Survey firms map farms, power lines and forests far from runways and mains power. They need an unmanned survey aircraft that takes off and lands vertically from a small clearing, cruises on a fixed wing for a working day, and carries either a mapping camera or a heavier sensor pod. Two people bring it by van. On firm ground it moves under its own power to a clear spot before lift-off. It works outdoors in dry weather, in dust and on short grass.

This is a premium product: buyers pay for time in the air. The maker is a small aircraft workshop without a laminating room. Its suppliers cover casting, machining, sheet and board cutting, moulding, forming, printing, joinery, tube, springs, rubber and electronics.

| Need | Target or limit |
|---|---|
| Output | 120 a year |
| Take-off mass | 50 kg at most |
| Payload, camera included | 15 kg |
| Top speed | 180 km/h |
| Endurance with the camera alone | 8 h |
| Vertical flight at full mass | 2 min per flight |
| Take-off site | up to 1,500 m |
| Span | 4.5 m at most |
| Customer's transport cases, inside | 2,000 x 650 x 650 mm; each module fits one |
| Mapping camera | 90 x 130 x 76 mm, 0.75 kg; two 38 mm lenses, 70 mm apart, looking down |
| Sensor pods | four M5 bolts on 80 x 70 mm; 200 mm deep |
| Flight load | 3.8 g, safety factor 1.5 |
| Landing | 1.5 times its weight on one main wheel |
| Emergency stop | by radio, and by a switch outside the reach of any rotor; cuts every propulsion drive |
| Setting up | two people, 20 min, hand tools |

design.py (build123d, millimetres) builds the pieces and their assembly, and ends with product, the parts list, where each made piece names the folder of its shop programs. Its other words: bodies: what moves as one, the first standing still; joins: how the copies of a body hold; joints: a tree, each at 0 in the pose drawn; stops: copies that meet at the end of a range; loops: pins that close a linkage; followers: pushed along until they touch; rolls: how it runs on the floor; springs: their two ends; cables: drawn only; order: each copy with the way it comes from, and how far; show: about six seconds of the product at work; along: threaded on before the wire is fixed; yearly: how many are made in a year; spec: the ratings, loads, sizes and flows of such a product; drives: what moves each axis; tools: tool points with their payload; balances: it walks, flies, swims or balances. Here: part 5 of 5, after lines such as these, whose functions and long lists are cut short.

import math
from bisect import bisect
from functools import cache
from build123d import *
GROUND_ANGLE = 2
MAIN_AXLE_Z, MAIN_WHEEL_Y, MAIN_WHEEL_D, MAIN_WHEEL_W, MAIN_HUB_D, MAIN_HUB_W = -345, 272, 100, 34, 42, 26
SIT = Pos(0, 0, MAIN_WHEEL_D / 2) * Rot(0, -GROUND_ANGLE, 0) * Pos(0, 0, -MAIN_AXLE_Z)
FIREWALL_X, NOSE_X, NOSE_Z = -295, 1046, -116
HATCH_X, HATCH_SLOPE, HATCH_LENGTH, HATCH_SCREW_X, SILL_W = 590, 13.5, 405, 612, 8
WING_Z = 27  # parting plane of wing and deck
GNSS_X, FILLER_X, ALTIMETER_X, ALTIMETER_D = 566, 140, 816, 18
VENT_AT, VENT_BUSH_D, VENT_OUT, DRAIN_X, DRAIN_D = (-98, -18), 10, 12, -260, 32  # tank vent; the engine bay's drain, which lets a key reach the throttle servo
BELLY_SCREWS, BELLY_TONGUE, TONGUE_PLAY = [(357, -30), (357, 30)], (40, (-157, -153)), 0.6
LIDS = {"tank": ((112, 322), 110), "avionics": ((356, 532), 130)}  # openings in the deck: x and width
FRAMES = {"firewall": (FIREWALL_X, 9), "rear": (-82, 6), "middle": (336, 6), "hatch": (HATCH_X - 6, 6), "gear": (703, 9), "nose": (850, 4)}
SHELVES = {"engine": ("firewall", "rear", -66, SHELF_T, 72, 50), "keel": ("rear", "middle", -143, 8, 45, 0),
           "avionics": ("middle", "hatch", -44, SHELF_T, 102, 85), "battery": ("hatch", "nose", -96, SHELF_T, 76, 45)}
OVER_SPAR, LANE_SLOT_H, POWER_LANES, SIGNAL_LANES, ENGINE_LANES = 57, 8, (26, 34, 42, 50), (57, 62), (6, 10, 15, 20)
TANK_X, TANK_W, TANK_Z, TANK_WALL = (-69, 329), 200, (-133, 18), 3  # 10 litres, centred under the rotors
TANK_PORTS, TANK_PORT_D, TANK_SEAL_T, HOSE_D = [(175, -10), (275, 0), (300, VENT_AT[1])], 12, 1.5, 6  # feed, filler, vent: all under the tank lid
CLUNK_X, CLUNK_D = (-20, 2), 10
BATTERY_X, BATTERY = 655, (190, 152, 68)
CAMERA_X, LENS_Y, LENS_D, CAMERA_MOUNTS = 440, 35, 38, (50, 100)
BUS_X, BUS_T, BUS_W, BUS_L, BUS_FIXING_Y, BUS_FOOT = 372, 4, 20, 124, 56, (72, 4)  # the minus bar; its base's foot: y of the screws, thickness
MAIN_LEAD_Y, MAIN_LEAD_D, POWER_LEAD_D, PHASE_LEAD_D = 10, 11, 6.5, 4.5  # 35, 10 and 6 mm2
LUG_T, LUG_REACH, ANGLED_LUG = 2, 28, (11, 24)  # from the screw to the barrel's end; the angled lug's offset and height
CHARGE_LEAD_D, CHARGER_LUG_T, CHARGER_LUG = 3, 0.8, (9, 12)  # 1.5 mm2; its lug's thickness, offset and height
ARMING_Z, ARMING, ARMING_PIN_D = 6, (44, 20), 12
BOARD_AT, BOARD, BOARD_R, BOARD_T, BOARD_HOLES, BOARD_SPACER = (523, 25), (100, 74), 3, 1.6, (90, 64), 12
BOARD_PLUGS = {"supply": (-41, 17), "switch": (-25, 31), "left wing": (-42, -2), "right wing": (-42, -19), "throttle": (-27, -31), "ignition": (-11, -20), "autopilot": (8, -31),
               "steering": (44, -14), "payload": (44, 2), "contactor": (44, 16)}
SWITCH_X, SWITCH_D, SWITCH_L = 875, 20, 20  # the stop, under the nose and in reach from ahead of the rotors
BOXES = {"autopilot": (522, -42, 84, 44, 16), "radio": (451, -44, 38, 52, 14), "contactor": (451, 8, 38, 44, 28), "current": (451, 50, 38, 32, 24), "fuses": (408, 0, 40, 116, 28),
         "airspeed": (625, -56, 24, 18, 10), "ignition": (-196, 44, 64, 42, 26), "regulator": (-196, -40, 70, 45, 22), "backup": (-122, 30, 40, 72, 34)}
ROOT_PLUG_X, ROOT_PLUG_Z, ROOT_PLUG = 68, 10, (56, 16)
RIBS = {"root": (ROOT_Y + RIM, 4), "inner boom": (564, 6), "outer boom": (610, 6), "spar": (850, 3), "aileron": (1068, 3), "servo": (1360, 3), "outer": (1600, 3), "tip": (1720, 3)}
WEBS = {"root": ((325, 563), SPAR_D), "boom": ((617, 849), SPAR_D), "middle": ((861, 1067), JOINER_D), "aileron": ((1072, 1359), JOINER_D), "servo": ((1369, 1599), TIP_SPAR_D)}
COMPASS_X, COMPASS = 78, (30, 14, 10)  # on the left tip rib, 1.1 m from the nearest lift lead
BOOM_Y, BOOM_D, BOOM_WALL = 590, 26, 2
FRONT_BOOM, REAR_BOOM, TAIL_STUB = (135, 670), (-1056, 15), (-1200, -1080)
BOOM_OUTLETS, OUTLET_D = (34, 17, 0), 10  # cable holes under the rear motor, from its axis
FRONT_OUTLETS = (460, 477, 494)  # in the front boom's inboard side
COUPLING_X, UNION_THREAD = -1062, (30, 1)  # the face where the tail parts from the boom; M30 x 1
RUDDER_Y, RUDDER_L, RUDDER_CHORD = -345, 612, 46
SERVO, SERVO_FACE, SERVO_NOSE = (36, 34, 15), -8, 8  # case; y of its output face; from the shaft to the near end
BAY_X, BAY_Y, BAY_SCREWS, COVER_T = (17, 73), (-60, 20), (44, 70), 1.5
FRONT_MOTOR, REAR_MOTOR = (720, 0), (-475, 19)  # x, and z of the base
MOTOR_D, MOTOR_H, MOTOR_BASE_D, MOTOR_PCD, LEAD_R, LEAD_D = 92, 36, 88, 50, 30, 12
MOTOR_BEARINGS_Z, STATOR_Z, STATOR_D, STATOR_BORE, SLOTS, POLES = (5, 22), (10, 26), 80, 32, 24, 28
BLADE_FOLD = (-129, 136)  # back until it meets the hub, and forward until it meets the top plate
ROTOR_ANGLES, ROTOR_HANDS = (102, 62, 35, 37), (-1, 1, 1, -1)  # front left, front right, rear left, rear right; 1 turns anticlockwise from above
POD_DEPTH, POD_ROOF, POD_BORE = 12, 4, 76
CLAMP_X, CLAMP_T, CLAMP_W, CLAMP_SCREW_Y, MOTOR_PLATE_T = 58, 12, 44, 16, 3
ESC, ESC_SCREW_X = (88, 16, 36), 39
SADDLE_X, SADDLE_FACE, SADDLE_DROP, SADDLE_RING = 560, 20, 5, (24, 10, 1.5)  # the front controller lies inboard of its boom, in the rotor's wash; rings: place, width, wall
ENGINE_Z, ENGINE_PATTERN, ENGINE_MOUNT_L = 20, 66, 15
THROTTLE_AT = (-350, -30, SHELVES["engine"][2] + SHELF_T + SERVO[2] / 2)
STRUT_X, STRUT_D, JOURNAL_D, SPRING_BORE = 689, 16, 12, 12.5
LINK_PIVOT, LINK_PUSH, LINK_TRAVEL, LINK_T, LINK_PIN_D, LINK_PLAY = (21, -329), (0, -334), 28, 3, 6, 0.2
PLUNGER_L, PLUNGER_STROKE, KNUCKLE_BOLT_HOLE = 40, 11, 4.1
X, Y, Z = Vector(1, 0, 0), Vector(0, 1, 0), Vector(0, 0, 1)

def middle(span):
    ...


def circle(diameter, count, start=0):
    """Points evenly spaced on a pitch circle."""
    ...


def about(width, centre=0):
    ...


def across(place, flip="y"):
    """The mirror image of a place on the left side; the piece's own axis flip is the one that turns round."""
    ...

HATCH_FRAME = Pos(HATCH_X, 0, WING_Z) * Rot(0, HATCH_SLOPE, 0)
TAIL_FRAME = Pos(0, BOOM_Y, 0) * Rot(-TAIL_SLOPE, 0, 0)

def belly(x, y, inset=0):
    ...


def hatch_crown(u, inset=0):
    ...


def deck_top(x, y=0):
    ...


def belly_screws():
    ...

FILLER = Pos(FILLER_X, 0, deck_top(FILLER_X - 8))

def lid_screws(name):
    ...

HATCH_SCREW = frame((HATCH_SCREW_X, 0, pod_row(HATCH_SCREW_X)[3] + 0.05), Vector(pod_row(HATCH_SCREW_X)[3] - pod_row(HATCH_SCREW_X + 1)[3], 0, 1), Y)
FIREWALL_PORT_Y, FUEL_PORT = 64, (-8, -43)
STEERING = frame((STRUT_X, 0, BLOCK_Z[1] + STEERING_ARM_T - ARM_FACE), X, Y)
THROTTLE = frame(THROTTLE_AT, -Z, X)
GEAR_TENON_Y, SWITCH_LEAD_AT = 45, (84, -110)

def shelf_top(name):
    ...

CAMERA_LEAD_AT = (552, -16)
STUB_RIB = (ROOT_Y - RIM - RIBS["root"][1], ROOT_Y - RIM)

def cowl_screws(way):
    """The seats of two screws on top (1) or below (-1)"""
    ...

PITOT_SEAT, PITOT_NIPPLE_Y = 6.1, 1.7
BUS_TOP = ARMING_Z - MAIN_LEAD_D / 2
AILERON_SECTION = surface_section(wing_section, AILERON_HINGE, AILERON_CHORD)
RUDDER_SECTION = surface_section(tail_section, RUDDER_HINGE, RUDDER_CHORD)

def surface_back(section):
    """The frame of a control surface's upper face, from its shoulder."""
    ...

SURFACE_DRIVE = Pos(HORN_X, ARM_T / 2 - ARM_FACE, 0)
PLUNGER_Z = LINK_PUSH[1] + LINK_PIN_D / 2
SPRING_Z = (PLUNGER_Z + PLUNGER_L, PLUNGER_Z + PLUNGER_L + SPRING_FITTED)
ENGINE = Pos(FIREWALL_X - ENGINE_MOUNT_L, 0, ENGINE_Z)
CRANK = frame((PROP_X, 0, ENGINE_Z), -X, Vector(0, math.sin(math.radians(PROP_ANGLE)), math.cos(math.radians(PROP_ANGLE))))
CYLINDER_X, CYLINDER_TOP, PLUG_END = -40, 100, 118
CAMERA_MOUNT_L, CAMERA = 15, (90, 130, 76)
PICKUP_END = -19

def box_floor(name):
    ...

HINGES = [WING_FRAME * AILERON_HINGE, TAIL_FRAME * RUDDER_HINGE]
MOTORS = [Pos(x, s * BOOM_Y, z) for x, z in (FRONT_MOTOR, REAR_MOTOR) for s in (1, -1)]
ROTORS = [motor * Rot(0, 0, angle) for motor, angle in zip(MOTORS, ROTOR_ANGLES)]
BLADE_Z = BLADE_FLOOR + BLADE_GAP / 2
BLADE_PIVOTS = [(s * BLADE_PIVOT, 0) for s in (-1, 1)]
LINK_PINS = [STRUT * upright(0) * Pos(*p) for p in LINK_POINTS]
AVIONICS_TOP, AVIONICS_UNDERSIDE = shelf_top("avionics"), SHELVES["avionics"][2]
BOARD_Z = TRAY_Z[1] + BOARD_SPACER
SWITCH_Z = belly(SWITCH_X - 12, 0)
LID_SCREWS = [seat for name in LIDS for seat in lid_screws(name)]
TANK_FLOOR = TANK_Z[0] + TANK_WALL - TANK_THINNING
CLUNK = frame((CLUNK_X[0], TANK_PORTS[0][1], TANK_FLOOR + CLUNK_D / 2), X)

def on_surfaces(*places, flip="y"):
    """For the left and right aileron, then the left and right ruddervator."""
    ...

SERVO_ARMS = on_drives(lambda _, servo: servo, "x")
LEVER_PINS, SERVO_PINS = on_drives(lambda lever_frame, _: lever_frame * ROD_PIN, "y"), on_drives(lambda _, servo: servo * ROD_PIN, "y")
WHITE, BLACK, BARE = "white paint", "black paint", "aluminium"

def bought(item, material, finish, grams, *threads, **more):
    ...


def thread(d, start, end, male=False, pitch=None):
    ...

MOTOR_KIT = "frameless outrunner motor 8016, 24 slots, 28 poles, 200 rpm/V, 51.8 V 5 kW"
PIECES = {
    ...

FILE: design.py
    "Stator": bought(MOTOR_KIT, "steel", "copper", 400),
    "Magnet ring": bought(MOTOR_KIT, "steel", BLACK, 190),
    "Bell screen": bought("stainless mesh ring 80 x 34, 0.4 mm openings, 0.2 mm wire", "stainless steel", "stainless steel", 3.4),
    **{name: bought("stainless mesh disc 15, 0.4 mm openings, 0.2 mm wire", "stainless steel", "stainless steel", 0.15) for name in ("Front screen", "Rear screen")},
    **{name: bought("finned brushless motor controller 14S 180 A", "aluminium", finish, 110, *[thread(3, (s * ESC_SCREW_X, 0, 0), (s * ESC_SCREW_X, 0, -7)) for s in (-1, 1)])
       for name, finish in (("Front controller", BLACK), ("Rear controller", "#b9b08a paint"))},
    "Blade CCW": bought("folding carbon rotor blade 24 x 8.5 in, anticlockwise", "carbon fibre", BLACK, 36),
    "Blade CW": bought("folding carbon rotor blade 24 x 8.5 in, clockwise", "carbon fibre", BLACK, 36),
    "Main hub": bought("aircraft wheel 100 x 34", "aluminium", BARE, 60),
    "Main tyre": bought("aircraft wheel 100 x 34", "rubber", "black rubber", 95),
    "Nose hub": bought("aircraft wheel 70 x 22", "aluminium", BARE, 24),
    "Nose tyre": bought("aircraft wheel 70 x 22", "rubber", "black rubber", 36),
}
PIECES["Mount washer"] = dict(PIECES["Shaft washer"])
PIECES["Scoop"]["inside"] = BLACK
PIECES["Coupling sleeve"]["threads"] = [thread(UNION_THREAD[0], (0, 0, 0), (0, 0, 13), True, UNION_THREAD[1])]
PIECES["Union nut"]["threads"] = [thread(UNION_THREAD[0], (0, 0, 0), (0, 0, 13), False, UNION_THREAD[1])]


# ================================================================ Bodies, joins and joints

def nth(k, *kinds):
    """The copies of the k-th assembly (from 0) of its sort. A kind is a name, or a name and its count in one assembly."""
    kinds = [(kind, 1) if isinstance(kind, str) else kind for kind in kinds]
    return [f"{name}-{k * count + i + 1}" for name, count in kinds for i in range(count)]


def one(*kinds):
    return nth(0, *kinds)


def point(p):
    """A place of the airframe, as it sits on its wheels."""
    return list((SIT * (p if isinstance(p, Location) else Pos(*p))).position)


def way(v):
    return list(Vector(v).rotate(Axis.Y, -GROUND_ANGLE))


def joined(kind, first, *others):
    return [[a, b, kind] for a in first for other in others for b in other]


def paired(kind, first, second):
    return [[a, b, kind] for a, b in zip(first, second)]


def hinge(name, on, place, axis, limit=None, **more):
    joint = {"name": name, "type": "hinge", "on": on, "moves": name, "at": point(place), "axis": way(axis), **more}
    return {**joint, "range": [-limit, limit]} if limit else joint


SIDES = ("left", "right")
ROTOR_NAMES = [f"{end} {side} rotor" for end in ("front", "rear") for side in SIDES]
DRIVE_NAMES = [f"{side} {surface}" for surface in ("aileron", "ruddervator") for side in SIDES] + ["throttle", "steering"]
DRIVE_LIMITS = (20, 20, 25, 25, 37, 25)
DRIVE_FRAMES = on_surfaces(Location()) + [THROTTLE, STEERING]
SURFACE_COPIES, HORN_COPIES = one(("Aileron", 2), ("Ruddervator", 2)), one(("Aileron horn", 2), ("Rudder horn", 2))
ROD_COPIES = one(("Pushrod", 4), "Throttle rod") + ["Pushrod-5"]


def blades(k):
    return nth(ROTOR_HANDS[:k].count(ROTOR_HANDS[k]), ("Blade CCW" if ROTOR_HANDS[k] > 0 else "Blade CW", 2))


BODIES = {
    "frame": [],
    **{name: nth(k, "Motor bell", "Magnet ring", "Bell screen", "Motor shaft", "Shaft washer", "Shaft screw", ("Motor bearing inner", 2), "Rotor hub", ("Hub screw", 4), "Rotor top plate",
                 ("Blade bush", 2), ("Blade shim", 4), ("Blade washer", 2), ("Blade bolt", 2), ("Blade nut", 2)) for k, name in enumerate(ROTOR_NAMES)},
    **{f"{name} blade {i + 1}": [blade] for k, name in enumerate(ROTOR_NAMES) for i, blade in enumerate(blades(k))},
    "pusher": one("Crankshaft", "Generator rotor", "Propeller", "Propeller washer", ("Propeller bolt", 4)),
    **{DRIVE_NAMES[k]: [surface, HORN_COPIES[k]] + nth(k, ("Hinge eye", 4), "Lever pin") for k, surface in enumerate(SURFACE_COPIES)},
    "throttle": ["Throttle lever-1", "Lever pin-5"],
    "steering": one("Nose strut", "Steering arm", "Steering pin", ("Strut bearing inner", 2), "Knuckle", "Knuckle screw", "Strut spring") + ["Lever pin-6"],
    **{f"{name} servo": nth(k, "Servo arm", "Arm pin") for k, name in enumerate(DRIVE_NAMES)},
    **{f"{name} rod": [copy] for name, copy in zip(DRIVE_NAMES, ROD_COPIES)},
    "nose link": one(("Trailing link", 2), ("Link pin", 2), "Nose axle", ("Link screw", 6), ("Axle spacer", 2), "Bearing spacer", ("Nose bearing inner", 2)),
    "plunger": one("Plunger"),
    "nose wheel": one("Nose hub", "Nose tyre", ("Nose bearing outer", 2)),
    **{f"{side} wheel": nth(k, "Main hub", "Main tyre", ("Main bearing outer", 2)) for k, side in enumerate(SIDES)},
}

JOINTS = [
    *[hinge(name, "frame", motor, Z * hand) for name, motor, hand in zip(ROTOR_NAMES, MOTORS, ROTOR_HANDS)],
    # The blades swing freely on their bushes, and fold for the box; spinning pulls them straight
    *[{**hinge(f"{name} blade {i + 1}", name, rotor * Pos(*pivot, BLADE_Z), Z * hand, holds_by="load"), "range": list(BLADE_FOLD)}
      for name, rotor, hand in zip(ROTOR_NAMES, ROTORS, ROTOR_HANDS) for i, pivot in enumerate(BLADE_PIVOTS[::-1])],
    hinge("pusher", "frame", CRANK, -X),
    *[hinge(name, "frame", place, Plane(place).y_dir, limit) for name, place, limit in zip(DRIVE_NAMES, DRIVE_FRAMES, DRIVE_LIMITS)],
    *[hinge(f"{name} servo", "frame", arm, Plane(place).y_dir) for name, arm, place in zip(DRIVE_NAMES, SERVO_ARMS, DRIVE_FRAMES)],
    *[hinge(f"{name} rod", name, pin, Plane(place).y_dir) for name, pin, place in zip(DRIVE_NAMES, LEVER_PINS, DRIVE_FRAMES)],
    {**hinge("nose link", "steering", LINK_PINS[0], Y), "range": [0, LINK_TRAVEL]},
    {"name": "plunger", "type": "slide", "on": "steering", "moves": "plunger", "at": point((STRUT_X, 0, PLUNGER_Z)), "axis": way(Z), "range": [0, PLUNGER_STROKE]},
    hinge("nose wheel", "nose link", LINK_PINS[2], Y),
    *[hinge(f"{side} wheel", "frame", (0, s * MAIN_WHEEL_Y, MAIN_AXLE_Z), Y) for side, s in zip(SIDES, (1, -1))],
]

HALVES, COWL_BLOCKS = one("Fuselage left", "Fuselage right"), one("Upper cowl block", "Lower cowl block")
RIB_NAMES = [f"{name.capitalize()} rib" for name in RIBS]
WEB_NAMES = [f"{name.capitalize()} web" for name in WEBS]
KEEL_TAPE_COPIES, LEDGES = one("Rear keel tape", "Front keel tape"), one("Tank ledge", "Avionics ledge")


def side_joins(k, side):
    wing_skins, tail_skins = one(f"Wing top {side}", f"Wing bottom {side}"), one(f"Tail outer {side}", f"Tail inner {side}")
    own = lambda *kinds: nth(k, *kinds)
    return [
        *joined("glue", HALVES[k:k + 1], own("Sill", "Stringer"), one(f"Root fairing {side}")),
        *joined("glue", own("Stringer"), one("Middle frame", "Hatch bulkhead")),
        *joined("glue", own("Centre rib"), one("Rear frame", "Middle frame", "Wing sleeve", "Deck")),
        *joined("glue", own("Stub rib"), one("Wing sleeve", "Deck", f"Root fairing {side}"), own("Lock block", "Root socket")),
        *joined("glue", one(f"Root fairing {side}"), one("Deck")),
        *joined("glue", wing_skins, own(*RIB_NAMES, *WEB_NAMES, "Aileron spar", "Edge strip"), one(f"Winglet {side}", f"Wing tape {side}")),
        [*wing_skins, "glue"], [*tail_skins, "glue"],
        *joined("glue", own("Inner spar"), own(*RIB_NAMES[:4], *WEB_NAMES[:2], "Outer spar")),
        *joined("glue", own("Outer spar"), own(*RIB_NAMES[4:6], *WEB_NAMES[2:4], "Spar bush")),
        *joined("glue", own("Tip spar"), own(*RIB_NAMES[6:], *WEB_NAMES[4:], "Spar bush")),
        *joined("glue", own("Drag pin"), own(*RIB_NAMES[:3])),
        *joined("glue", own("Root plug"), own("Root rib")),
        *joined("glue", own("Aileron spar"), own("Servo frame", ("Hinge fork", 4))),
        *joined("glue", own("Boom socket"), own(("Boom hanger", 2), ("Boom receptacle", 2))),
        *paired("glue", own(("Boom plug", 2)), own("Front boom", "Rear boom")),
        *joined("glue", own("Coupling spigot"), own("Rear boom", "Tail socket")),
        *joined("glue", own("Coupling sleeve"), own("Tail stub", "Tail plug")),
        *joined("glue", own("Tail root"), own("Tail stub")),
        *joined("glue", tail_skins, own("Tail root", "Tail spar", "Tail rib", "Rudder spar", "Tail tape"), one(f"Apex {side}")),
        *joined("glue", own("Rudder spar"), nth(k + 2, "Servo frame", ("Hinge fork", 4))),
        *joined("clamp", own("Motor pod"), own("Front boom")),
        *joined("clamp", own(("Motor clamp", 2)), own("Rear boom")),
        *joined("glue", own("Controller saddle"), own("Front boom")),
        *joined("glue", own("Motor pod"), own("Front screen")),
        *joined("glue", own("Motor plate"), own(("Rear screen", 3))),
        *paired("press", own("Motor pod", ("Motor clamp", 2)), own("Pod pin", ("Clamp pin", 2))),
        *joined("press", own("Main hub"), own(("Main bearing outer", 2))),
    ]


# Screws into metal on engine, propeller, motors, rotors, drives and gear go in with thread lock, which is listed for the shaft screws only
JOINS = [
    *joined("glue", one("Engine shelf"), one("Firewall", "Rear frame")),
    # The small housings sit on hook-and-loop tape, and pull off by hand
    *joined("glue", one("Engine shelf"), one("Ignition", "Regulator", "Backup battery")),
    *joined("glue", one("Avionics shelf"), one("Current sensor", "Contactor", "Fuse block", "Radio")),
    *paired("glue", one("Battery shelf", "Avionics tray", "Autopilot pad", "Tip rib"), one("Airspeed sensor", "Autopilot pad", "Autopilot", "Compass")),
    *paired("glue", one(("Keel hanger", 2)), one("Rear frame", "Middle frame")),
    *joined("glue", one("Keel plate"), one("Rear frame", "Middle frame", ("Tank pad", 2))),
    *joined("glue", one("Avionics shelf"), one("Middle frame", "Hatch bulkhead", ("Tee nut", 4))),
    *joined("glue", one("Battery shelf"), one("Hatch bulkhead", "Gear frame", "Nose frame")),
    *joined("glue", one("Hatch bulkhead"), one("Latch block", "Arming socket")),
    *joined("glue", HALVES, one("Firewall", "Rear frame", "Middle frame", "Hatch bulkhead", "Gear frame", "Nose frame", "Nose cone", "Altimeter", "Master switch"), KEEL_TAPE_COPIES),
    [*HALVES, "glue"],
    *joined("glue", one("Deck"), one("Firewall", "Rear frame", "Middle frame", "Hatch bulkhead", "Scoop block", "GNSS antenna"), LEDGES),
    *paired("glue", one("Hatch", "Nose cone", "Middle frame", "Tank lid", "Fuselage right"), one("Hatch frame", "Pitot probe", "Belly block", "Filler", "Vent bush")),
    *joined("press", one("Arming socket"), one("Arming plug")),  # held by its sprung contacts, and pulled by hand
    *joined("press", one("Steering arm"), one("Steering pin")),
    *joined("glue", one("Firewall"), COWL_BLOCKS, one(("Heat shield", 2))),
    *joined("rests", one("Clunk"), one("Fuel tank")),
    *paired("glue", one(("Motor shaft", 4)), one(("Shaft screw", 4))),
    # The knurled inserts are set in hot
    *paired("press", one("Latch block", "Scoop block"), one("Latch insert", "Scoop insert")),
    *joined("press", one("Belly block"), one(("Belly insert", 2))),
    *[j for k, block in enumerate(COWL_BLOCKS) for j in joined("press", [block], nth(k, ("Cowl insert", 2)))],
    *[j for k, block in enumerate(LEDGES) for j in joined("press", [block], nth(k, ("Lid insert", 2)))],
    *joined("press", one("Bus base"), one(("Bus insert", 2))),
    *joined("press", one("Fuel tank"), one(("Tank seal", 3))),
    *paired("press", one(("Tank seal", 3)), one("Fuel pickup", ("Tank fitting", 2))),
    *joined("press", one("Nose block"), one(("Strut bearing outer", 2))),
    *joined("press", one("Nose strut"), one(("Strut bearing inner", 2))),
    *joined("press", one("Nose hub"), one(("Nose bearing outer", 2))),
    *joined("tie", one(("Tank strap", 2)), one("Fuel tank")),
    *joined("tie", one(("Battery strap", 2)), one("Lift battery", "Battery shelf")),
    *side_joins(0, "left"), *side_joins(1, "right"),
    *[j for k, surface in enumerate(SURFACE_COPIES) for j in joined("glue", [surface], HORN_COPIES[k:k + 1], nth(k, ("Hinge eye", 4)))],
    *paired("glue", one(("Motor base", 4), ("Motor bell", 4)), one(("Stator", 4), ("Magnet ring", 4))),
    *paired("glue", one(("Motor bell", 4)), one(("Bell screen", 4))),
    *paired("press", one(("Motor bell", 4), ("Motor base", 4)), one(("Motor shaft", 4), ("Lead bush", 4))),
    *[j for k in range(4) for j in joined("press", nth(k, "Motor base"), nth(k, ("Motor bearing outer", 2))) + joined("press", nth(k, "Motor shaft"), nth(k, ("Motor bearing inner", 2)))],
]


# ================================================================ Wiring and hoses

def lead(d, colour, *places):
    """A cable along straight runs, with bends of three diameters."""
    places = [Vector(p) for p in places]
    runs = [(b - a).normalized() for a, b in zip(places, places[1:])]
    through = [(places[0], runs[0])]
    for corner, before, after in zip(places[1:], runs, runs[1:]):
        cut = 3 * d * math.tan(math.radians(before.get_angle(after)) / 2)
        through += [(corner - before * cut, before), (corner + after * cut, after)]
    through += [(places[-1], runs[-1])]
    through = [t for t, last in zip(through, [None] + through) if last is None or (t[0] - last[0]).length > 1]
    return {"d": d, "finish": f"{colour} rubber", "through": [["frame", point(p), way(v)] for p, v in through]}


def on(place, *points):
    return [tuple((place * Pos(*p)).position) for p in points]


def header(name, height, ahead=0):
    """From the top of a plug on the power board to a point above it; under the main leads it goes up between them."""
    x, y, _ = Vector(BOARD_AT) + Vector(BOARD_PLUGS[name])
    between = abs(y) < 2 * MAIN_LEAD_Y and height > ARMING_Z
    return (x, y, BOARD_Z + BOARD_T + 7), *([(x, y, -16), (x + ahead, 0, 2), (x + ahead, 0, height)] if between else [(x, y, height)])


def into(name, x, y, height):
    """Comes down into the top of a housing."""
    x, y = BOXES[name][0] + x, BOXES[name][1] + y
    return (x, y, height), (x, y, box_floor(name) + BOXES[name][4])


def side_of(name, way, y, z):
    """A place on the front (1) or rear (-1) face of a housing."""
    return BOXES[name][0] + way * BOXES[name][2] / 2, y, z


WIRE_Z = WING_Z + ROOT_PLUG_Z
ROOT_LANES = (46, 54, 62, 70, 79, 86)  # where the power and signal leads turn out to the wing root


def to_root(k):
    x, y = ROOT_LANES[k], (POWER_LANES + SIGNAL_LANES)[k]
    return [(x, y, OVER_SPAR), (x, 105, 45), (x, 240, WIRE_Z), (x, STUB_RIB[0] - 8, WIRE_Z)]


def side_leads(s):
    """From the bus bar and the fuses through one wing to its boom, motors and servos."""
    run = lambda d, colour, *places: lead(d, colour, *[(x, s * y, z) for x, y, z in places])
    sources = [("black", BUS_X - ANGLED_LUG[0], BUS_TOP + ANGLED_LUG[1]), ("red", BOXES["fuses"][0], box_floor("fuses") + BOXES["fuses"][4])] * 2
    leads = [run(POWER_LEAD_D, colour, (x, lane, z), (x, lane, OVER_SPAR), *to_root(k)) for k, (lane, (colour, x, z)) in enumerate(zip(POWER_LANES, sources))]
    leads += [lead(5, "grey", *header(f"{SIDES[s < 0]} wing", 44 if s < 0 else 36), *[(x, s * y, z) for x, y, z in [(440, SIGNAL_LANES[0], 50), (400, SIGNAL_LANES[0], OVER_SPAR), *to_root(4)]])]
    root, front, rear, pair = sum(RIBS["root"]) + 8, FRONT_BOOM[0] - 17, REAR_BOOM[1] + 17, POWER_LEAD_D / 2
    for d, colour, x, y, z, end in ((POWER_LEAD_D, "red", 91, -pair, -2.5, front), (POWER_LEAD_D, "black", 83, pair, -2.5, front), (2.5, "grey", 75, 0, -9, front),
                                    (POWER_LEAD_D, "red", 54, -pair, -2.5, rear), (POWER_LEAD_D, "black", 62, pair, -2.5, rear), (2.5, "grey", 69, 0, -9, rear), (4, "grey", 47, 0, 6, rear)):
        leads += [run(d, colour, (x, root, WIRE_Z), (x, BOOM_Y + y, WIRE_Z), (x, BOOM_Y + y, z), (end, BOOM_Y + y, z))]
    # In a boom the leads lie along the wall, clear of its bolt and pins
    feeds, turn = ((POWER_LEAD_D, 5.4, 5.4), (POWER_LEAD_D, -5.4, 5.4), (2.5, 7.5, -3.5)), lambda d: 3 * d - BOOM_D / 2 + 0.5
    for x, (d, beside, away), out in zip(FRONT_OUTLETS, feeds, (44, 34, 25)):
        leads += [run(d, "black", (FRONT_BOOM[0] + 8, BOOM_Y + away, beside), (x - 30, BOOM_Y + away, beside), (x, BOOM_Y + turn(d), 0), (x, BOOM_Y - out, 0), (SADDLE_X - ESC[0] / 2, BOOM_Y - out, 0))]
    under = REAR_MOTOR[1] - MOTOR_PLATE_T - ESC[2]
    for x, (d, beside, away) in zip((REAR_MOTOR[0] + x for x in BOOM_OUTLETS), feeds):
        loop = [(x, BOOM_Y, under - 3 * d - 1), (x - 26, BOOM_Y + LEAD_R, under - 3 * d - 1), (x - 26, BOOM_Y + LEAD_R, under)]
        leads += [run(d, "black", (REAR_BOOM[1] - 8, BOOM_Y + beside, away), (x + 30, BOOM_Y + beside, away), (x, BOOM_Y, turn(d)), *loop)]
    for a, b in circle(5.3, 3):
        x, y, low, windings = FRONT_MOTOR[0] + a, BOOM_Y - LEAD_R + b, -POD_DEPTH - (7 if a > 0 else 3), STATOR_Z[0] - 3
        start = (SADDLE_X + ESC[0] / 2, y, low + POD_DEPTH)
        leads += [run(PHASE_LEAD_D, "black", start, (start[0] + 15, y, start[2]), (x - 55, y, low), (x, y, low), (x, y, FRONT_MOTOR[1] + windings)),
                  run(PHASE_LEAD_D, "black", *[(REAR_MOTOR[0] + a, BOOM_Y + LEAD_R + b, REAR_MOTOR[1] + h) for h in (-MOTOR_PLATE_T, windings)])]
    x = middle(BAY_X)
    leads += [run(4, "grey", (42, root, 34), (42, 1200, 34), *on(HINGES[0], (x, -100, 0), (x, SERVO_FACE - SERVO[1] + SURFACE_DRIVE.position.Y, 0))),
              run(4, "grey", (REAR_BOOM[1] - 8, BOOM_Y - 7.5, -4), (-900, BOOM_Y - 7.5, -4), (-1000, BOOM_Y, 0), (COUPLING_X, BOOM_Y, 0)),
              run(4, "grey", (TAIL_STUB[1], BOOM_Y, 0), *on(HINGES[1], (x - 8, -RUDDER_Y, 0), (x - 8, SERVO_FACE + SURFACE_DRIVE.position.Y, 0)))]
    return leads


def engine_leads(s):
    """A plug lead, and the generator's (right) or the timing sensor's (left) cable."""
    x = ENGINE.position.X + CYLINDER_X + 4 * s + 9
    return [lead(5, "black", (x, s * 112, ENGINE_Z), (-312, s * 112, ENGINE_Z), (-312, s * 64, 11), (-262, s * 64, 11), *into("ignition", -22, s * 12, 11)),
            lead(3.5, "black", (-383, s * 22, -5), (-386, s * 42, -24), (-326, s * 44, -20), (-312, s * 60, -3), (-270, s * 60, -3), *into("ignition" if s > 0 else "regulator", -8, 0, -3))]


BARB_Z, LINK_Z = TANK_Z[1] + TANK_SEAL_T + 8, AVIONICS_TOP + 12
CHARGE_MINUS_Z, CHARGE_PLUS_Z = about(CHARGE_LEAD_D, OVER_SPAR)  # the charger's two leads share a lane
FEED, FILL, VENT = ((*port, BARB_Z) for port in TANK_PORTS)

# Lift rail: battery 51.8 V with its 700 A fuse; 200 A in hover, 420 A at full thrust > 35 mm2 > arming plug > contactor > current sensor > four 150 A fuses; minus returns by the bus bar.
# Each 180 A controller has its own 10 mm2 pair and 180 A contacts at wing root and boom: 50 A in hover (0.13 K/s), 105 A at full thrust, 170 A for the seconds of peak torque. Phases: 6 mm2, in the rotor's wash.
# Service rail: generator > regulator 24 V 12 A, with the backup battery > 15 A fuse > master switch > power board. Its ways: 5 A for each wing's two servos and 5 A for throttle and steering (3 A at
# most on each); 2 A for the camera; 2 A for the contactor's control and two converters: 5 V 3 A for autopilot, radio, receiver, compass, altimeter and air data sensor, and 7.4 V for the ignition alone.
# In cruise the regulator also charges the lift battery for the landing, through the 5 A fuse; its minus lead goes to the bus bar, where the two rails' minus are joined.
# Stop: contactor and ignition are on only while the master switch is on and the autopilot holds ARM and RUN high, so that either the switch or the radio's stop command cuts all five drives.
# The arming plug only isolates the battery: the rotors stay dead while the hatch is fitted.
# Signals: autopilot > power board > wing harnesses (two controllers, aileron, ruddervator each), throttle and steering; the ignition returns the engine's speed. The rotors are sensorless and have no brakes.
CABLES = [
    *[lead(MAIN_LEAD_D, colour, (BATTERY_X + 45, y, shelf_top("battery") + BATTERY[2]), (BATTERY_X + 10, y, ARMING_Z), (HATCH_X + 20, y, ARMING_Z)) for y, colour in ((MAIN_LEAD_Y, "red"), (-MAIN_LEAD_Y, "black"))],
    lead(MAIN_LEAD_D, "black", (HATCH_X - 14, -MAIN_LEAD_Y, ARMING_Z), (BUS_X + LUG_REACH, -MAIN_LEAD_Y, ARMING_Z)),
    lead(MAIN_LEAD_D, "red", (HATCH_X - 14, MAIN_LEAD_Y, ARMING_Z), (476, MAIN_LEAD_Y, ARMING_Z), into("contactor", 6, 2, 0)[1]),
    lead(MAIN_LEAD_D, "red", *[(BOXES[name][0], BOXES[name][1] + s * BOXES[name][3] / 2, LINK_Z) for name, s in (("contactor", 1), ("current", -1))]),
    lead(MAIN_LEAD_D, "red", side_of("current", -1, BOXES["current"][1], LINK_Z), side_of("fuses", 1, BOXES["current"][1], LINK_Z)),
    *side_leads(1), *side_leads(-1), *engine_leads(1), *engine_leads(-1),
    lead(CHARGE_LEAD_D, "red", *into("fuses", 8, ENGINE_LANES[3], CHARGE_PLUS_Z)[::-1], (-110, ENGINE_LANES[3], CHARGE_PLUS_Z), *into("regulator", 8, 12, 22)),
    lead(CHARGE_LEAD_D, "black", *[(BUS_X - CHARGER_LUG[0], MAIN_LEAD_Y, z) for z in (BUS_TOP + CHARGER_LUG[1], 30)], *[(x, ENGINE_LANES[3], CHARGE_MINUS_Z) for x in (358, -108)],
         *into("regulator", 14, 14, 18)),
    lead(5, "red", *header("supply", 50), (440, ENGINE_LANES[2], OVER_SPAR), (-100, ENGINE_LANES[2], OVER_SPAR), *into("regulator", 20, 0, 14)),
    lead(5, "red", *header("switch", -2), (560, 62, -2), (600, 66, -2), (630, 86, -30), (630, *SWITCH_LEAD_AT), (730, *SWITCH_LEAD_AT), (830, 24, -116), (SWITCH_X, 0, -116), (SWITCH_X, 0, SWITCH_Z + SWITCH_L)),
    lead(4, "red", *header("ignition", OVER_SPAR), (430, ENGINE_LANES[1], OVER_SPAR), (-135, ENGINE_LANES[1], OVER_SPAR), *into("ignition", 20, 0, 45)),
    lead(4, "grey", *header("throttle", 50), (430, 3, 52), (380, ENGINE_LANES[0], OVER_SPAR), (-100, ENGINE_LANES[0], OVER_SPAR), (-255, 5, 50), (-255, 5, shelf_top("engine") + SERVO[2])),
    lead(3, "red", *header("contactor", 18), (481, 30, 18), *into("contactor", 8, 17, 18)),
    lead(3, "grey", *into("autopilot", -14, 14, 26)[::-1], (500, SIGNAL_LANES[1], 28), (440, SIGNAL_LANES[1] + 2, 44), (390, SIGNAL_LANES[1], OVER_SPAR), *to_root(5)),
    lead(3, "grey", (46, sum(RIBS["root"]) + 8, 31), (43, 540, 30.2), (43, 630, 30.2), (60, 700, 30.2), (90, 800, 34), (90, 1650, 34), (COMPASS_X, 1680, 34), (COMPASS_X, RIBS["tip"][0] - COMPASS[2], 34)),
    lead(4, "grey", *header("steering", -9), (580, 42, -9), (616, 30, -9), (616, 30, -130), (660, 52, -135), (FRAMES["gear"][0] - SERVO[2], 52, -135)),
    lead(6, "grey", *header("autopilot", 32), *into("autopilot", 9, -14, 32)),
    lead(4, "red", *header("payload", -6), (*CAMERA_LEAD_AT, -6), (*CAMERA_LEAD_AT, -95), (CAMERA_X + CAMERA[0] / 2, CAMERA_LEAD_AT[1], -95)),
    lead(4, "red", *into("backup", 0, -20, -8)[::-1], *into("regulator", 28, -12, -8)),
    lead(4, "black", (GNSS_X, 0, deck_top(GNSS_X)), (GNSS_X, 0, 44), *into("autopilot", 20, 8, 36)),
    lead(4, "grey", *into("radio", 8, -8, 0)[::-1], *into("autopilot", -32, -10, 0)),
    lead(4, "grey", *into("current", -12, 8, 24)[::-1], (439, -32, 24), *into("autopilot", -32, 10, 24)),
    lead(4, "grey", *into("airspeed", -6, 0, -6)[::-1], *into("autopilot", 32, -14, -6)),
    lead(4, "grey", (ALTIMETER_X, 0, belly(ALTIMETER_X - 13, 0) + 22), (ALTIMETER_X, 0, -124), (750, -54, -124), (680, -54, -124), (616, -28, -124), (616, -28, -6), (587, -42, -6), *into("autopilot", 32, 0, -6)),
    # Total and static pressure
    *[lead(3, "white", (NOSE_X - 16, s * PITOT_NIPPLE_Y, NOSE_Z), (940, 2 * s, NOSE_Z), (830, 2 * s - 42, NOSE_Z), (680, 2 * s - 42, NOSE_Z), (632, 2 * s - 20, NOSE_Z), (632, 2 * s - 20, -62 + 2 * s),
           *into("airspeed", 7, -2 * s, -62 + 2 * s)) for s in (1, -1)],
    lead(HOSE_D, "yellow", (*FEED[:2], TANK_Z[1] + TANK_SEAL_T + PICKUP_END), (*FEED[:2], -30), (CLUNK_X[1] + 50, FEED[1], CLUNK.position.Z), (CLUNK_X[1], FEED[1], CLUNK.position.Z)),
    lead(HOSE_D, "yellow", FEED, (*FEED[:2], OVER_SPAR), (-150, FEED[1], OVER_SPAR), (-232, *FUEL_PORT), (THROTTLE_AT[0] + 15, *FUEL_PORT)),
    lead(HOSE_D, "yellow", *on(FILLER, (0, 0, -22)), (FILLER_X, 0, 34), (190, 0, 34), (230, 0, 64), (*FILL[:2], 64), FILL),  # its loop lets the lid lift
    lead(HOSE_D, "yellow", VENT, (*VENT[:2], OVER_SPAR), (*VENT_AT, OVER_SPAR), (*VENT_AT, belly(*VENT_AT) - VENT_OUT)),
]


# ================================================================ Order of assembly

def put(copies, direction=None, travel=60):
    return {"put": copies, "from": way(direction), "travel": travel} if direction else {"put": copies}


def group(name, *steps):
    return {"group": name, "steps": list(steps)}


def fit(name, direction, travel, *steps):
    """Builds a group aside, and puts it in."""
    return [group(name, *steps), put([f"@{name}"], direction, travel)]


def bearing(name, k):
    return nth(k, f"{name} bearing outer", f"{name} bearing inner")


def linkage(k):
    """The pushrod and its two pins, from the side of the arms."""
    side = Plane(LEVER_PINS[k]).z_dir
    return [put(ROD_COPIES[k:k + 1], side, 12), put(nth(k, "Lever pin", "Arm pin"), side, 14)]


def surface_steps(k):
    """A control surface with its hinges, then the servo on its cover."""
    plane = Plane(DRIVE_FRAMES[k])
    ahead, out = plane.x_dir, -plane.z_dir
    horn_way = -Plane(DRIVE_FRAMES[k] * surface_back(AILERON_SECTION if k < 2 else RUDDER_SECTION)).z_dir
    return [*fit(f"{DRIVE_NAMES[k]} set", -ahead, 70, put(SURFACE_COPIES[k:k + 1]), put(HORN_COPIES[k:k + 1], horn_way, 20), *[put(nth(4 * k + i, "Hinge fork", "Hinge eye"), ahead, 25) for i in range(4)]),
            *fit(f"{DRIVE_NAMES[k]} servo set", out, 30, put(nth(k, "Servo cover")), put(nth(k, "Servo", "Servo arm"), -out, 30), put(nth(k, ("Servo screw", 2)), out, 12)),
            put(nth(k, ("Cover screw", 4)), out, 12), *linkage(k)]


def motor_steps(k):
    """The stator's half, the bell, and the screw that keeps them together. An anvil backs the upper bearing through the empty lower seat; the lower one is then pressed on both its rings."""
    return [put(nth(k, "Motor base")), put(bearing("Motor", 2 * k + 1), Z, 20), put(nth(k, "Lead bush"), Z, 20), put(nth(k, "Stator"), Z, 40),
            *fit(f"bell {k + 1}", Z, 50, put(nth(k, "Motor bell")), put(nth(k, "Motor shaft"), Z, 50), put(nth(k, "Magnet ring"), -Z, 30), put(nth(k, "Bell screen"), Z, 20)),
            put(bearing("Motor", 2 * k), -Z, 20), put(nth(k, "Shaft washer"), -Z, 12), put(nth(k, "Shaft screw"), -Z, 16)]


def rotor_steps(k):
    side, shims = Plane(ROTORS[k]).y_dir, nth(k, ("Blade shim", 4))
    return [put(nth(k, "Rotor hub"), Z, 12), put(nth(k, ("Hub screw", 4)), Z, 14), put(nth(k, ("Blade bush", 2)), Z, 12), put(shims[:2], Z, 12), put(blades(k), Z, 20), put(shims[2:], Z, 12),
            put(nth(k, "Rotor top plate"), Z, 12), put(nth(k, ("Blade washer", 2)), Z, 10),
            put(nth(k, ("Blade nut", 2)), side, 50), put(nth(k, ("Blade bolt", 2)), Z, 26)]


def wing_steps(k):
    out, side, own = Y * (1 - 2 * k), SIDES[k], lambda *kinds: nth(k, *kinds)
    hanger = lambda name: [(own((name, 4))[i::2], direction) for i, direction in enumerate((-out, out))]
    return [put(own("Inner spar")), put(own("Inner boom rib"), -out, 270), put(own("Outer boom rib"), out, 270), put(own("Spar rib"), out, 30), put(own(("Boom hanger", 2)), -Z, 70),
            *[put(copies, direction, 24) for name in ("Hanger washer", "Hanger screw") for copies, direction in hanger(name)],
            put(own("Root rib"), -out, 20), put(own("Root plug"), out, 30), put(own("Drag pin"), -out, 340), put(own("Outer spar"), out, 240), put(own("Aileron rib"), out, 320),
            put(own("Servo rib"), out, 30), put(own("Spar bush"), out, 90), put(own("Tip spar"), out, 90), put(own("Outer rib"), out, 140), put(own("Tip rib"), out, 20),
            put(own(*WEB_NAMES), Z, 50), *[put(one("Compass"), Z, 30)] * (k == 0),
            put(one(f"Wing bottom {side}"), -Z, 70), {"put": one(f"Wing tape {side}"), "path": [way((Z - X) * 0.6), way(Z * 50)]},
            put(own("Edge strip"), Z, 50), put(own("Aileron spar"), Z, 40), put(own("Servo frame"), Z, 40),
            *fit(f"{side} socket", X, 420, put(own("Boom socket")), *[put([copy], direction, 130) for copy, direction in zip(own(("Boom receptacle", 2)), (X, -X))]),
            put(own("Slot guard"), Z, 50), put(one(f"Wing top {side}"), Z, 50), put(one(f"Winglet {side}"), out, 40), *surface_steps(k)]


def boom_steps(k):
    out, side, own = Y * (1 - 2 * k), SIDES[k], lambda *kinds: nth(k, *kinds)
    plugs = own(("Boom plug", 2))
    return [*fit(f"{side} front arm", X, 120, put(own("Front boom")), put(plugs[:1], -X, 20), put(nth(k + 2, ("Grommet", 3)), -out, 14),
                 *fit(f"{side} front controller", X, 170, put(own("Controller saddle")), put(own("Front controller"), -out, 20), put(own(("Saddle screw", 2)), out, 50)),
                 *fit(f"{side} front drive", X, 60, *motor_steps(k), put(own("Motor pod"), -Z, 30), put(own(("Front motor screw", 4)), -Z, 30), put(own("Front screen"), -Z, 20)),
                 put(own("Pod pin"), out, 40), put(own(("Pinch screw", 2)), -Y, 26), *rotor_steps(k)),
            *fit(f"{side} rear arm", -X, 120, put(own("Rear boom")), put(own(("Motor clamp", 2)), -X, 680), put(own(("Clamp pin", 2)), out, 50), put(own(("Grommet", 3)), -Z, 14), put(plugs[1:], X, 20),
                 *fit(f"{side} union", -X, 30, put(own("Union nut")), put(own("Nut ring"), X, 10)), put(own("Coupling spigot"), -X, 50), put(own("Tail socket"), -X, 20),
                 *fit(f"{side} rear drive", Z, 60, *motor_steps(k + 2), put(own("Motor plate"), -Z, 12), put(own(("Rear motor screw", 4)), -Z, 14), put(own(("Rear screen", 3)), -Z, 12), put(own("Rear controller"), -Z, 12),
                      put(own(("Controller screw", 2)), Z, 50)),
                 put(own(("Plate screw", 4)), Z, 50), put(nth(k + 2, ("Pinch screw", 2)), -Y, 26), *rotor_steps(k + 2)),
            put(nth(2 * k, ("Boom washer", 2)), out, 10), put(own(("Boom bolt", 2)), out, 60), put(nth(2 * k + 1, ("Boom washer", 2)), -out, 12), put(own(("Boom nut", 2)), -out, 12)]

def tail_steps(k):
    side, own, out = SIDES[k], lambda *kinds: nth(k, *kinds), Plane(DRIVE_FRAMES[k + 2]).z_dir
    return [put(one(f"Tail inner {side}")), *[put(copy, out, 40) for copy in (own("Tail root"), one(f"Apex {side}"), own("Tail spar"), own("Rudder spar"), own("Tail rib"), own("Tail tape"), nth(k + 2, "Servo frame"))],
            put(one(f"Tail outer {side}"), out, 40), put(own("Tail stub"), X, 80), put(own("Coupling sleeve"), X, 30), put(own("Tail plug"), X, 30), *surface_steps(k + 2)]


def seat_steps(name, seats):
    return [put(nth(k, name), Plane(seat).z_dir, 20) for k, seat in enumerate(seats)]


def wheel_steps(k):
    out = Y * (1 - 2 * k)
    return [put(nth(k, "Main axle"), out, 30), put(nth(k, "Axle nut"), -out, 20),
            *fit(f"{SIDES[k]} main wheel", out, 40, put(nth(k, "Main hub", "Main tyre")), put(bearing("Main", 2 * k), -out, 20), put(bearing("Main", 2 * k + 1), out, 20)),
            put(nth(k, "Axle washer"), out, 12), put(nth(k, "Axle screw"), out, 16)]


def frame_steps(k, name):
    """A frame of the tank's bay with its keel hanger."""
    out = X * (2 * k - 1)
    return [put(one(name)), put(nth(k, "Keel hanger"), out, 12), put(nth(k, ("Frame washer", 6)), -out, 10), put(nth(k, ("Frame bolt", 6)), -out, 26), put(nth(k, ("Frame nut", 6)), out, 12)]


def lid_steps(k, name):
    return fit(f"{name} ledge set", -Z, 40, put(LEDGES[k:k + 1]), *[put(nth(2 * k + i, "Lid insert"), Plane(seat).z_dir, 16) for i, seat in enumerate(lid_screws(name))])


UP_THE_PANEL, COWL_SCREWS = -Plane(TAIL_FRAME).y_dir, cowl_screws(1) + cowl_screws(-1)
HATCH_NOSE = HATCH_FRAME * Pos(HATCH_LENGTH, 0, hatch_crown(HATCH_LENGTH))

ORDER = [
    *frame_steps(1, "Middle frame"), put(one("Keel plate"), -X, 20), put(nth(1, ("Keel screw", 4)), X, 20), put(one(("Tank pad", 2)), Z, 20),
    *fit("tank", Z, 220, put(one("Fuel tank")),
         {"put": one("Clunk"), "turn": {"at": point((CLUNK_X[1], FEED[1], TANK_FLOOR + CLUNK_D)), "axis": way(Y), "angle": 90}, "path": [way(X * (FEED[0] - CLUNK_X[1] + CLUNK_D / 2)), way(Z * 160)]},
         put(one(("Tank seal", 3)), Z, 12), put(one("Fuel pickup", ("Tank fitting", 2)), Z, 30)), {"put": one(("Tank strap", 2)), "in_place": "wound"},
    put(one(("Centre rib", 2)), -X, 440), *fit("rear wall", -X, 20, *frame_steps(0, "Rear frame")), put(nth(0, ("Keel screw", 4)), -X, 20), put(one("Wing sleeve"), Y, 440),
    *fit("engine bay", -X, 20, put(one("Engine shelf")), put(nth(4, "Servo", "Servo arm"), Z, 20), put(one(("Throttle servo screw", 2)), -Z, 14), put(one("Ignition", "Regulator", "Backup battery"), Z, 20)),
    *fit("power plant", -X, 30, put(one("Firewall")), put(COWL_BLOCKS + one(("Heat shield", 2)), -X, 20), *seat_steps("Cowl insert", COWL_SCREWS), put(one(("Engine mount", 4)), -X, 20), put(one(("Mount washer", 4)), X, 10),
         put(one(("Mount screw", 4)), X, 20),
         put(one("Engine", "Carburettor", "Throttle lever", "Generator stator", "Generator rotor", "Crankshaft"), -X, 40), put(one(("Engine screw", 4)), -X, 160)),
    {"put": one("Throttle rod"), "path": [way(-Y * 0.5), way(X * 125), way(Z * 160)]}, put(nth(4, "Lever pin", "Arm pin"), -Y, 90),
    put(one(("Muffler", 2)), -Z, 40), put(one(("Muffler screw", 4)), -Z, 60),
    *fit("avionics", X, 20, put(one("Avionics shelf")),
         put(one("Bus base"), Z, 20), put(one(("Bus base screw", 2)), Z, 24), put(one(("Bus base nut", 2)), -Z, 12), put(one(("Bus insert", 2), ("Terminal nut", 6)), Z, 20), put(one("Bus bar"), Z, 12),
         put(one(("Bus screw", 2), "Battery lug", ("Branch lug", 4), "Charger lug"), Z, 16), put(one(("Terminal screw", 6)), Z, 30), put(one("Fuse block"), Y, 130),
         put(one("Current sensor", "Contactor", "Radio", ("Tee nut", 4)), Z, 30)),
    *fit("belly block set", X, 30, put(one("Belly block")), *seat_steps("Belly insert", belly_screws())),
    *fit("bulkhead", X, 30, put(one("Hatch bulkhead")), put(one("Arming socket"), -X, 20), put(one("Latch block"), X, 12), put(one("Latch insert"), Plane(HATCH_SCREW).z_dir, 16)),
    put(one("Battery shelf"), X, 20), put(one("Airspeed sensor"), Z, 20), put(one("Nose frame"), X, 20),
    *fit("nose gear", -Z, 90, put(one("Nose block")), put(bearing("Strut", 0), -Z, 12),
         *fit("nose leg", -Z, 60, put(one("Nose strut")), put(one("Strut spring"), -Z, 90), put(one("Plunger"), -Z, 30), put(one("Knuckle"), -Z, 50),
              put(one("Knuckle screw"), Y, 30), put(one(("Link pin", 2)), Y, 34),
              put(nth(0, "Trailing link"), -Y, 12), put(one("Nose axle"), Y, 12), put(nth(0, ("Link screw", 3)), -Y, 14), put(nth(0, "Axle spacer"), Y, 34),
              *fit("nose wheel set", Y, 40, put(one("Nose hub", "Nose tyre")), put(bearing("Nose", 0), -Y, 14), put(one("Bearing spacer"), Y, 20), put(bearing("Nose", 1), Y, 14)),
              put(nth(1, "Axle spacer"), Y, 12), put(nth(1, "Trailing link"), Y, 12), put(nth(1, ("Link screw", 3)), Y, 14)),
         put(bearing("Strut", 1), Z, 30), put(one("Steering arm"), Z, 20), put(one("Steering pin"), Y, 30), put(one("Gear frame"), X, 20), put(one(("Block washer", 4)), X, 10), put(one(("Block screw", 4)), X, 24),
         put(nth(5, "Servo", "Servo arm"), -X, 40), put(one(("Steering servo screw", 2)), X, 16), *linkage(5)),
    {"put": KEEL_TAPE_COPIES, "path": [way(-Z * 12), way(Y * 360)]},
    *[step for k, out in enumerate((Y, -Y)) for step in fit(f"{SIDES[k]} half", out, 340, put(HALVES[k:k + 1]), put(nth(k, "Sill", "Stringer"), -out, 110))],
    *[step for k, out in enumerate((Y, -Y)) for step in fit(f"{SIDES[k]} stub", out, 30, put(nth(k, "Stub rib")), put(nth(k, "Lock block", "Root socket"), -out, 30))],
    put(one("Root fairing left"), (Y - Z).normalized(), 90), put(one("Root fairing right"), (-Y - Z).normalized(), 90),
    *fit("deck set", Z, 70, put(one("Deck")), *fit("scoop block set", -Z, 40, put(one("Scoop block")), put(one("Scoop insert"), Z, 16)), *[step for k, name in enumerate(LIDS) for step in lid_steps(k, name)]),
    put(one("GNSS antenna"), Z, 40), put(one("Altimeter", "Master switch", "Vent bush"), -Z, 40),
    {"put": one("Scoop"), "path": [way(-X * 14), way(Z * 40)]}, put(one("Scoop screw"), Z, 24),
    *fit("tray", -Z, 170, put(one("Avionics tray")), put(one(("Board spacer", 4)), Z, 20), put(one(("Spacer screw", 4)), -Z, 14), put(one("Power board"), Z, 20), put(one(("Board screw", 4)), Z, 20),
         *fit("camera set", -Z, 20, put(one("Camera")), put(one(("Camera mount", 4)), Z, 12)), put(one(("Camera screw", 4)), Z, 14), put(one("Autopilot pad"), Z, 30), put(one("Autopilot"), Z, 30)),
    put(one(("Tray screw", 4)), -Z, 130),
    # The hoses and plugs are fitted through the two openings in the deck, before their lids go on
    *fit("tank lid set", Z, 40, put(one("Tank lid")), put(one("Filler"), Z, 30)), put(one("Avionics lid"), Z, 30), *seat_steps("Lid screw", LID_SCREWS),
    {"put": one("Belly panel"), "turn": {"at": point((HATCH_X - 6, 0, middle(BELLY_TONGUE[1]))), "axis": way(Y), "angle": -3}, "path": [way(Vector(-14, 0, -0.7)), way(-Z * 40)]},
    *seat_steps("Belly screw", belly_screws()),
    put(one("Nose cone"), X, 20), put(one("Pitot probe"), X, 40),
    put(one("Cowl"), -X, 190), *seat_steps("Cowl screw", COWL_SCREWS),
    put(one("Propeller"), -X, 40), put(one("Propeller washer"), -X, 14), put(one(("Propeller bolt", 4)), -X, 50),
    put(one(("Bow spacer", 4), ("Payload post", 4)), -Z, 30), *fit("main gear", -Z, 30, put(one("Main bow")), *wheel_steps(0), *wheel_steps(1)), put(one(("Bow washer", 4)), -Z, 10), put(one(("Bow bolt", 4)), -Z, 40),
    put(one("Wing joiner"), Y, 1000),
    *[step for k, out in enumerate((Y, -Y)) for step in fit(f"{SIDES[k]} wing", out, 360, *wing_steps(k))], put(one(("Lock washer", 2)), -Z, 20), put(one(("Lock screw", 2)), -Z, 24),
    *boom_steps(0), *boom_steps(1),
    *fit("tail", -X, 40, *tail_steps(0), put(one(("Apex joiner", 2)), UP_THE_PANEL, 60), put(nth(0, ("Apex screw", 2)), Plane(TAIL_FRAME).z_dir, 18),
         *fit("right tail", Vector(0, UP_THE_PANEL.Y, -UP_THE_PANEL.Z), 60, *tail_steps(1)), put(nth(1, ("Apex screw", 2)), Plane(across(TAIL_FRAME)).z_dir, 18)),
    {"put": one("Lift battery"), "path": [way(Z * 14), way(-X * 30), way(Z * 200)]}, {"put": one(("Battery strap", 2)), "in_place": "wound"},
    {"put": one("Arming plug"), "path": [way(X * 45), way(Z * 110)]},
    group("hatch set", put(one("Hatch")), put(one("Hatch frame"), -Plane(HATCH_FRAME).z_dir, 30)),
    {"put": ["@hatch set"], "turn": {"at": point(HATCH_NOSE), "axis": way(Y), "angle": 8}, "path": [way(Vector(-30, 0, 12)), way(Z * 100)]},
    put(one("Hatch screw"), Plane(HATCH_SCREW).z_dir, 16),
]


def spin(turns, *names):
    return {name: 360 * turns for name in names}


def surfaces(aileron, ruddervator):
    return dict(zip(DRIVE_NAMES, (aileron, -aileron, ruddervator, ruddervator)))


product = {
    "name": "VTOL fixed-wing survey drone",
    "yearly": 120,
    "pieces": PIECES,
    "bodies": BODIES,
    "joins": JOINS,
    "joints": JOINTS,
    "loops": [{"between": [f"{name} rod", f"{name} servo"], "at": point(pin), "axis": way(Plane(pin).z_dir)} for name, pin in zip(DRIVE_NAMES, SERVO_PINS)],
    "stops": [*[{"joint": "nose link", "at": angle, "between": ["Link pin-2", "Knuckle-1"]} for angle in (0, LINK_TRAVEL)],
              *[{"joint": f"{name} blade {i + 1}", "at": angle, "between": [blade, *nth(k, stop)]}
                for k, name in enumerate(ROTOR_NAMES) for i, blade in enumerate(blades(k)) for angle, stop in zip(BLADE_FOLD, ("Rotor hub", "Rotor top plate"))]],
    "followers": [{"joint": "plunger", "between": ["Plunger-1", "Link pin-2"], "toward": -1}],
    "springs": [{"copy": "Strut spring-1", "from": ["plunger", point((STRUT_X, 0, SPRING_Z[0]))], "to": ["steering", point((STRUT_X, 0, SPRING_Z[1]))]}],
    "drives": [
        # Each rotor gives 123 N in hover at 6,300 rpm and 3.2 N m, and 198 N at 8,000 rpm: 1.6 times the take-off weight in all. That takes 43 V of the 45 V that the loaded battery gives
        *[{"joint": name, "by": nth(k, "Stator", "Magnet ring"), "rated": 5, "peak": 8, "speed": 6 * 8000} for k, name in enumerate(ROTOR_NAMES)],
        {"joint": "pusher", "by": one("Engine", "Crankshaft"), "rated": 5.9, "peak": 5.9, "speed": 6 * 8500},
        *[{"joint": name, "by": nth(k, "Servo", "Servo arm"), "rated": 2, "peak": 3, "speed": 400} for k, name in enumerate(DRIVE_NAMES)],
    ],
    # The payload includes the camera
    "tools": [{"on": "Keel plate-1", "at": point((middle((REAR_MOTOR[0], FRONT_MOTOR[0])), 0, SHELVES["keel"][2])), "payload_kg": 15}],
    "balances": True,  # it flies. On the ground its tail wants a stand while the battery is out
    "rolls": {"along": [1, 0, 0], "wheels": [["nose wheel", "Nose tyre-1"], ["left wheel", "Main tyre-1"], ["right wheel", "Main tyre-2"]]},
    "cables": CABLES,
    "order": ORDER,
    "show": [
        {"move": {**surfaces(20, 25), "steering": 25}, "seconds": 0.6},
        {"move": {**surfaces(-20, -25), "steering": -25}, "seconds": 0.8},
        {"move": {**surfaces(0, 0), "steering": 0, "throttle": -37}, "seconds": 0.5},
        {"move": {**spin(3, "pusher"), "throttle": 0, "roll": 500}, "seconds": 1.3, "steady": True},
        {"move": {**spin(6, "pusher"), **spin(4, *ROTOR_NAMES)}, "seconds": 1.5, "steady": True},
        {"move": {**spin(12, "pusher"), **spin(7, *ROTOR_NAMES), **surfaces(8, -10), "throttle": 37}, "seconds": 1.5, "steady": True},
    ],
    # Mass: 50 kg at take-off less 15 kg of payload and an estimated 8 kg of fuel
    "spec": {"grams": 27000, "volts": 51.8, "watts": 10000,
             "flows": [{"of": "petrol", "bar": 0.05, "in": point((*port, BARB_Z - 1)), "out": point((*TANK_PORTS[0], BARB_Z - 1)), "bore": 2} for port in TANK_PORTS[1:]]},
}
